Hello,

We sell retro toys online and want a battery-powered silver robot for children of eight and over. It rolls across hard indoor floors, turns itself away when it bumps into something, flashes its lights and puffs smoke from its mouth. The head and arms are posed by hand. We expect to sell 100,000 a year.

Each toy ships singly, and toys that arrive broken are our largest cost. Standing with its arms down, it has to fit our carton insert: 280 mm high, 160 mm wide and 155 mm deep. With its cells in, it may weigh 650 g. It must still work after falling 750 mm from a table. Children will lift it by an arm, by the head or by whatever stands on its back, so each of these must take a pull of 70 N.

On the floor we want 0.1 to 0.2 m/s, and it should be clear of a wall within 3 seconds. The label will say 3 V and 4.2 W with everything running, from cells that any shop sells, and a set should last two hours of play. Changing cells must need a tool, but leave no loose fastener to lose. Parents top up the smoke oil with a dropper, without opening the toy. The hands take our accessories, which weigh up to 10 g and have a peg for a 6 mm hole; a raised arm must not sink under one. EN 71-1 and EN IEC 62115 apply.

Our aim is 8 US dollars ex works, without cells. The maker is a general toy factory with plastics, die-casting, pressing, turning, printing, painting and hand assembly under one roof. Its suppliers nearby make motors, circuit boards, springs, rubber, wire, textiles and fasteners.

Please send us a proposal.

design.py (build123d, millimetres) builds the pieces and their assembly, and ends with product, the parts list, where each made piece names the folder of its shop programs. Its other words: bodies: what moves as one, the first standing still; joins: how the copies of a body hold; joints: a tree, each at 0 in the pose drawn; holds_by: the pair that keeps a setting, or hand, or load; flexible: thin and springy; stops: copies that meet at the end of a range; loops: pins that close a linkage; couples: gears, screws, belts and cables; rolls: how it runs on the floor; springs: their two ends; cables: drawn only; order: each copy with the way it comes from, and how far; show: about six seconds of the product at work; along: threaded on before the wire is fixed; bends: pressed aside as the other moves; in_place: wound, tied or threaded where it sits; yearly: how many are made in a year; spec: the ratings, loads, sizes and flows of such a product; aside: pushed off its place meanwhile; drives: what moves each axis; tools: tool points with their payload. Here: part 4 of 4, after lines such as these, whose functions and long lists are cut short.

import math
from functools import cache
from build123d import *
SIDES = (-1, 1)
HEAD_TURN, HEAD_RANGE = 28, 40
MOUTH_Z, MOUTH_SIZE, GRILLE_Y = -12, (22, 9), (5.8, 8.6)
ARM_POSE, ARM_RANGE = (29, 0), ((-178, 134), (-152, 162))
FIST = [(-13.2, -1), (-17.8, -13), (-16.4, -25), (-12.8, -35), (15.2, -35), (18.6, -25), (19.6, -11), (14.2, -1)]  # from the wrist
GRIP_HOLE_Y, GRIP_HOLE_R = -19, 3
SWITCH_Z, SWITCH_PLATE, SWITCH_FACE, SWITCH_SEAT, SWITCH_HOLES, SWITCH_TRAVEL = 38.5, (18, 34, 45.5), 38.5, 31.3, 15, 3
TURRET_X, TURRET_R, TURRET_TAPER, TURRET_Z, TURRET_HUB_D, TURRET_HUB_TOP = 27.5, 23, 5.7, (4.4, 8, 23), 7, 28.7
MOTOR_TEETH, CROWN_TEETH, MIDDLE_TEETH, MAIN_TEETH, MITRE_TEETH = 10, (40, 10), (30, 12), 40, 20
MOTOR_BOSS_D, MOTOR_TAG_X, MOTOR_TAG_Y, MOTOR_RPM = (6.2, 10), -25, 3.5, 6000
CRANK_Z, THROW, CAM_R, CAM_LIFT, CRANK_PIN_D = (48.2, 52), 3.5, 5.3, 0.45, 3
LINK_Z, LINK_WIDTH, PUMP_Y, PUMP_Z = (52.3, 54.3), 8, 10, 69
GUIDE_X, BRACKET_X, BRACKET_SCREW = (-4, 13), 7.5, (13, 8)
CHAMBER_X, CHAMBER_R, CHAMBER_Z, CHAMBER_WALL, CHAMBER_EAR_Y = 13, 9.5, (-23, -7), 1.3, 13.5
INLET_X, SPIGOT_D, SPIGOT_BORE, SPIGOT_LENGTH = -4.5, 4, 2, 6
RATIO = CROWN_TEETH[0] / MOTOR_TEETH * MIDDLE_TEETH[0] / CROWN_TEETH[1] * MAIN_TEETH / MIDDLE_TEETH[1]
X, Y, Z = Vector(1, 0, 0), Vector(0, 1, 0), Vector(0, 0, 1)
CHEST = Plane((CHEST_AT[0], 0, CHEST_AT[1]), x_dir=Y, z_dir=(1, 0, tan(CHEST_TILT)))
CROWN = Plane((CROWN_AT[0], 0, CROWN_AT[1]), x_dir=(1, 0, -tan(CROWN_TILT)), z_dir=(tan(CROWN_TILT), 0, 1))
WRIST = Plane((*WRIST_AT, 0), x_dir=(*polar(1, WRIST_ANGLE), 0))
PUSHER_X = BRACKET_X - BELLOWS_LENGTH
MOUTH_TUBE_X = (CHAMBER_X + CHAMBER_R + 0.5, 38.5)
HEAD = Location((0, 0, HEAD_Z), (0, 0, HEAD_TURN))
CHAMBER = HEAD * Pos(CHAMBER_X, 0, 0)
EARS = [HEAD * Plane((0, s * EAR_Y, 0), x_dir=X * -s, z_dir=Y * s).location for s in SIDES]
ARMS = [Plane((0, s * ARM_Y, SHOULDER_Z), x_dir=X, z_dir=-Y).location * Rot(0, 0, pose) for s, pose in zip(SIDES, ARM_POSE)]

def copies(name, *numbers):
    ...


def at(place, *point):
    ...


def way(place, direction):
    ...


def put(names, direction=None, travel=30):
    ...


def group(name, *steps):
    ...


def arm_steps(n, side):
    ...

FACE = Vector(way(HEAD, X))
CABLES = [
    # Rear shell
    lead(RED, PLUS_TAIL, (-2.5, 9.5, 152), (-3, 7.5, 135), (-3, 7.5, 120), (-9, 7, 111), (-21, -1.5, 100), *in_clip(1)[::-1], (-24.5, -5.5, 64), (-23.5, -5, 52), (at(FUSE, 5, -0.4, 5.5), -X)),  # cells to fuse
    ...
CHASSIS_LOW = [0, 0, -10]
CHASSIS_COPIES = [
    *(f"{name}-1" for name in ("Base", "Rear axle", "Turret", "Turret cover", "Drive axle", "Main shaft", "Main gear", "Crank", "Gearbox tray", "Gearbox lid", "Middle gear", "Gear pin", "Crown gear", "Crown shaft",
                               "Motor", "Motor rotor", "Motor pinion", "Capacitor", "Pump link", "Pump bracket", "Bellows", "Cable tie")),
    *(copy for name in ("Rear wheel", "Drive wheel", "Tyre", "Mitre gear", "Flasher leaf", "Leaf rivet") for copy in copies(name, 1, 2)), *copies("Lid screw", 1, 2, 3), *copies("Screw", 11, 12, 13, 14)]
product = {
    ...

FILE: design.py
    "stops": [
        *({"joint": "neck", "at": s * HEAD_RANGE - HEAD_TURN, "between": ["Head front-1", "Body front-1"]} for s in SIDES),
        *({"joint": "right shoulder", "at": end - ARM_POSE[0], "between": ["Right arm inner-1", ear]} for end, ear in zip(ARM_RANGE[0], ("Ear pod-1", "Ear lens-1"))),
        *({"joint": "left shoulder", "at": end - ARM_POSE[1], "between": ["Left arm inner-1", ear]} for end, ear in zip(ARM_RANGE[1], ("Ear lens-2", "Ear pod-2"))),
        *({"joint": "switch", "at": end, "between": ["Switch lever-1", "Switch-1"]} for end in (0, SWITCH_TRAVEL)),
    ],
    "loops": [{"between": ["pump link", "main shaft"], "type": "slot", "at": [TURRET_X, THROW, sum(LINK_Z) / 2], "axis": [0, 0, 1], "along": [0, 1, 0]}],
    "couples": [
        {"follows": "drive axle", "drive": "swivel", "ratio": 1, "between": ["Mitre gear-2", "Mitre gear-1"]},
        {"follows": "middle gear", "drive": "main shaft", "ratio": -MAIN_TEETH / MIDDLE_TEETH[1], "between": ["Middle gear-1", "Main gear-1"]},
        {"follows": "crown gear", "drive": "middle gear", "ratio": -MIDDLE_TEETH[0] / CROWN_TEETH[1], "between": ["Crown gear-1", "Middle gear-1"]},
        {"follows": "motor", "drive": "crown gear", "ratio": -CROWN_TEETH[0] / MOTOR_TEETH, "between": ["Motor pinion-1", "Crown gear-1"]},
    ],
    "bends": [["Flasher leaf-1", "Crank-1"]],  # the first leaf bends the second when it closes the contact
    "springs": [{"copy": "Bellows-1", "from": ["frame", [BRACKET_X, PUMP_Y, PUMP_Z]], "to": ["pump link", [PUSHER_X, PUMP_Y, PUMP_Z]]}],  # the bellows is squeezed and drawn out like a spring
    "rolls": {"along": [1, 0, 0], "wheels": [["drive axle", "Tyre-1", "Tyre-2"], ["right rear wheel", "Rear wheel-1"], ["left rear wheel", "Rear wheel-2"]], "driven_by": "drive axle"},
    "drives": [
        {"joint": "main shaft", "by": ["Motor-1", "Motor rotor-1"], "rated": 0.024, "peak": 0.08, "speed": 6 * MOTOR_RPM / RATIO},
    ],
    "tools": [{"on": "Right arm outer-1", "at": at(ARMS[0] * WRIST.location, FIST[6][0], GRIP_HOLE_Y, 0), "payload_kg": 0.01}],
    "cables": CABLES,
    "order": [
        group("heater", put("Chamber lid-1"), put("Heater-1", -Z, 20), put("Lamp-1", -FACE, 15)),
        group("smoke unit", put("Smoke chamber-1"), put("Wadding-1", Z, 25), put("@heater", Z, 25), put("Mouth nozzle-1", FACE, 15), put("Thermal cutout-1", -FACE, 15)),
        group("eyes", put("Visor-1"), put("Eye lens-1", -FACE)),
        *(group(f"ear {n}", put(f"Ear pod-{n}"), put(f"Antenna-{n}", Z, 15), put(f"Ear lens-{n}", way(ear, Z), 15)) for n, ear in zip((1, 2), EARS)),
        group("back of head", put("Head rear-1"), put(copies("Lamp", 2, 3), FACE, 15)),
        group("head", put("Head front-1"), put("@eyes", FACE, 40), put("Crown-1", way(HEAD, CROWN.z_dir), 15), put("@smoke unit", -FACE, 50), put(copies("Screw", 5, 6), -FACE), put("@ear 1", -FACE), put("@ear 2", -FACE),
              put("@back of head", -FACE), {"put": ["Neck ring-1"], "in_place": "opened"}),  # the ring is stretched over the neck's flange
        *arm_steps(1, "right"),
        *arm_steps(2, "left"),
        *(group(f"drive wheel {n}", put(f"Drive wheel-{n}"), put(f"Tyre-{n}", Y * s, 10)) for n, s in zip((1, 2), SIDES)),
        group("axle", put("Drive axle-1"), put("Mitre gear-2", -Y, 20), put("@drive wheel 1", -Y, 10), put("@drive wheel 2", Y, 10)),
        group("main shaft", put("Main shaft-1"), put("Mitre gear-1", -Z, 10)),
        group("turret", put("Turret-1"), put("@main shaft", -Z, 55)),
        group("motor", put(["Motor-1", "Motor rotor-1"]), put("Motor pinion-1", X, 10), put("Capacitor-1", Z, 10)),
        group("lid", put("Gearbox lid-1"), put(copies("Flasher leaf", 1, 2), Z, 15), put(copies("Leaf rivet", 1, 2), Z, 15)),
        # The turret stays open until main gear and crank are pressed on, so that an anvil stands under the main shaft.
        group("gearbox", put("Gearbox tray-1"), put("Crown shaft-1", Z), put("@turret", -Z, 35), put("Main gear-1", Z), put("Middle gear-1", Z), put("Gear pin-1", Z), put("Crown gear-1", Z), put("@motor", Z), put("@lid", Z),
              put("Crank-1", Z, 15), put("@axle", -Z), put("Turret cover-1", -Z, 15), put(copies("Screw", 11, 12), -Z, 15)),
        group("pump", put("Pump bracket-1"), put("Bellows-1", -X, 10)),
        group("chassis", put("Base-1"), put(copies("Rear wheel", 1, 2), Z, 20), put("Rear axle-1", -Y, 100), put("@gearbox", Z, 45), put(copies("Lid screw", 1, 2, 3), Z), put("Pump link-1", Z, 15),
              put("@pump", Z, 40), put(copies("Screw", 13, 14), Z), {"put": ["Cable tie-1"], "in_place": "tied"}),
        group("front", put("Body front-1"), put([*copies("Knee roller", 1, 2), "Buckle-1", "Chest frame-1"], X, 20), put("Chest window-1", CHEST.z_dir, 10), put("Lamp-4", -X, 40)),
        *(group(f"nozzle {n}", put(f"Nozzle-{n}"), put(f"Rocket lens-{n}", -Z, 10)) for n in (1, 2)),
        group("door", put("Battery door-1"), put([*copies("Pack contact", 1, 2), "Retainer-1"], X, 15), put(copies("Leaf rivet", 3, 4), X, 15), put(copies("Lamp", 5, 6), -X, 15)),
        group("backpack", put("Backpack-1"), put("@nozzle 1", -Z, 10), put("@nozzle 2", -Z, 10), put("@door", X), put(copies("Screw", 15, 16), X)),
        group("switch", put(["Switch-1", "Switch lever-1"]), put("Slider-1", -X, 15), put("Fuse-1", Z, 10)),
        put("Body rear-1"), put([*copies("Knee roller", 3, 4), "Insert-1"], -X, 20), put([*copies("Cell contact", 1, 2), "Cell bridge-1"], -X, 40),
        put([*copies("Contact rivet", 1, 2, 3, 4), *copies("Contact stud", 1, 2)], -X, 40), put(copies("Socket", 1, 2, 3), X, 15), put("@switch", X, 50), put(copies("Small screw", 1, 2), X, 45),
        put("@head", X, 60), put("Plug-2", Z, 7), put("@right arm", X, 50), put("@left arm", X, 50), {"put": ["@chassis"], "path": [CHASSIS_LOW, [130, 0, 0]]}, put(copies("Plug", 1, 3), -Z, 7),
        *({**step, "aside": {copy: CHASSIS_LOW for copy in CHASSIS_COPIES}} for step in (put("@front", X, 100), put(copies("Screw", 1, 2, 3, 4), -X, 60))), put(copies("Screw", 7, 8, 9, 10), -Z, 15),
        put(copies("Cell", 1, 2), -X, 40), {"put": ["@backpack"], "path": [[0, 0, 2], [-30, 0, 0]]}, put("Door screw-1", -X),
    ],
    "show": [
        {"move": {"switch": SWITCH_TRAVEL}, "light": True, "seconds": 0.4},
        {"move": {"main shaft": 720, "swivel": 720, "neck": -HEAD_TURN}, "seconds": 1.6, "steady": True},
        {"move": {"main shaft": 1080, "right shoulder": 75, "left shoulder": -70, "neck": -HEAD_TURN - 35}, "seconds": 1.8},
        {"move": {"main shaft": 1800, "swivel": 1440, "right shoulder": -50, "left shoulder": 110, "neck": 5}, "seconds": 1.6, "steady": True},
        {"move": {"right shoulder": 0, "left shoulder": 0, "neck": 0}, "seconds": 0.8},
    ],
    "spec": {  # the mass with cells and the temperatures are estimates
        "size": [135, None, 250], "grams": 560, "volts": 3, "watts": 4.2, "hot": {"Heater-1": 200, **{lamp: 60 for lamp in copies("Lamp", 1, 2, 3, 4, 5, 6)}},
        "work": [{"drive": "main shaft", "by": "motor", "out": "pump", "travel": 2 * THROW, "newtons": 2.3, "rated": 24}],
        "flows": [{"of": "air", "in": at(CHAMBER, INLET_X, 0, CHAMBER_Z[0] - SPIGOT_LENGTH + 1), "out": at(HEAD, MOUTH_TUBE_X[1] - 1, 0, MOUTH_Z), "bore": 1.5}],  # the air starts in the bellows, and comes by the hose
    },
}
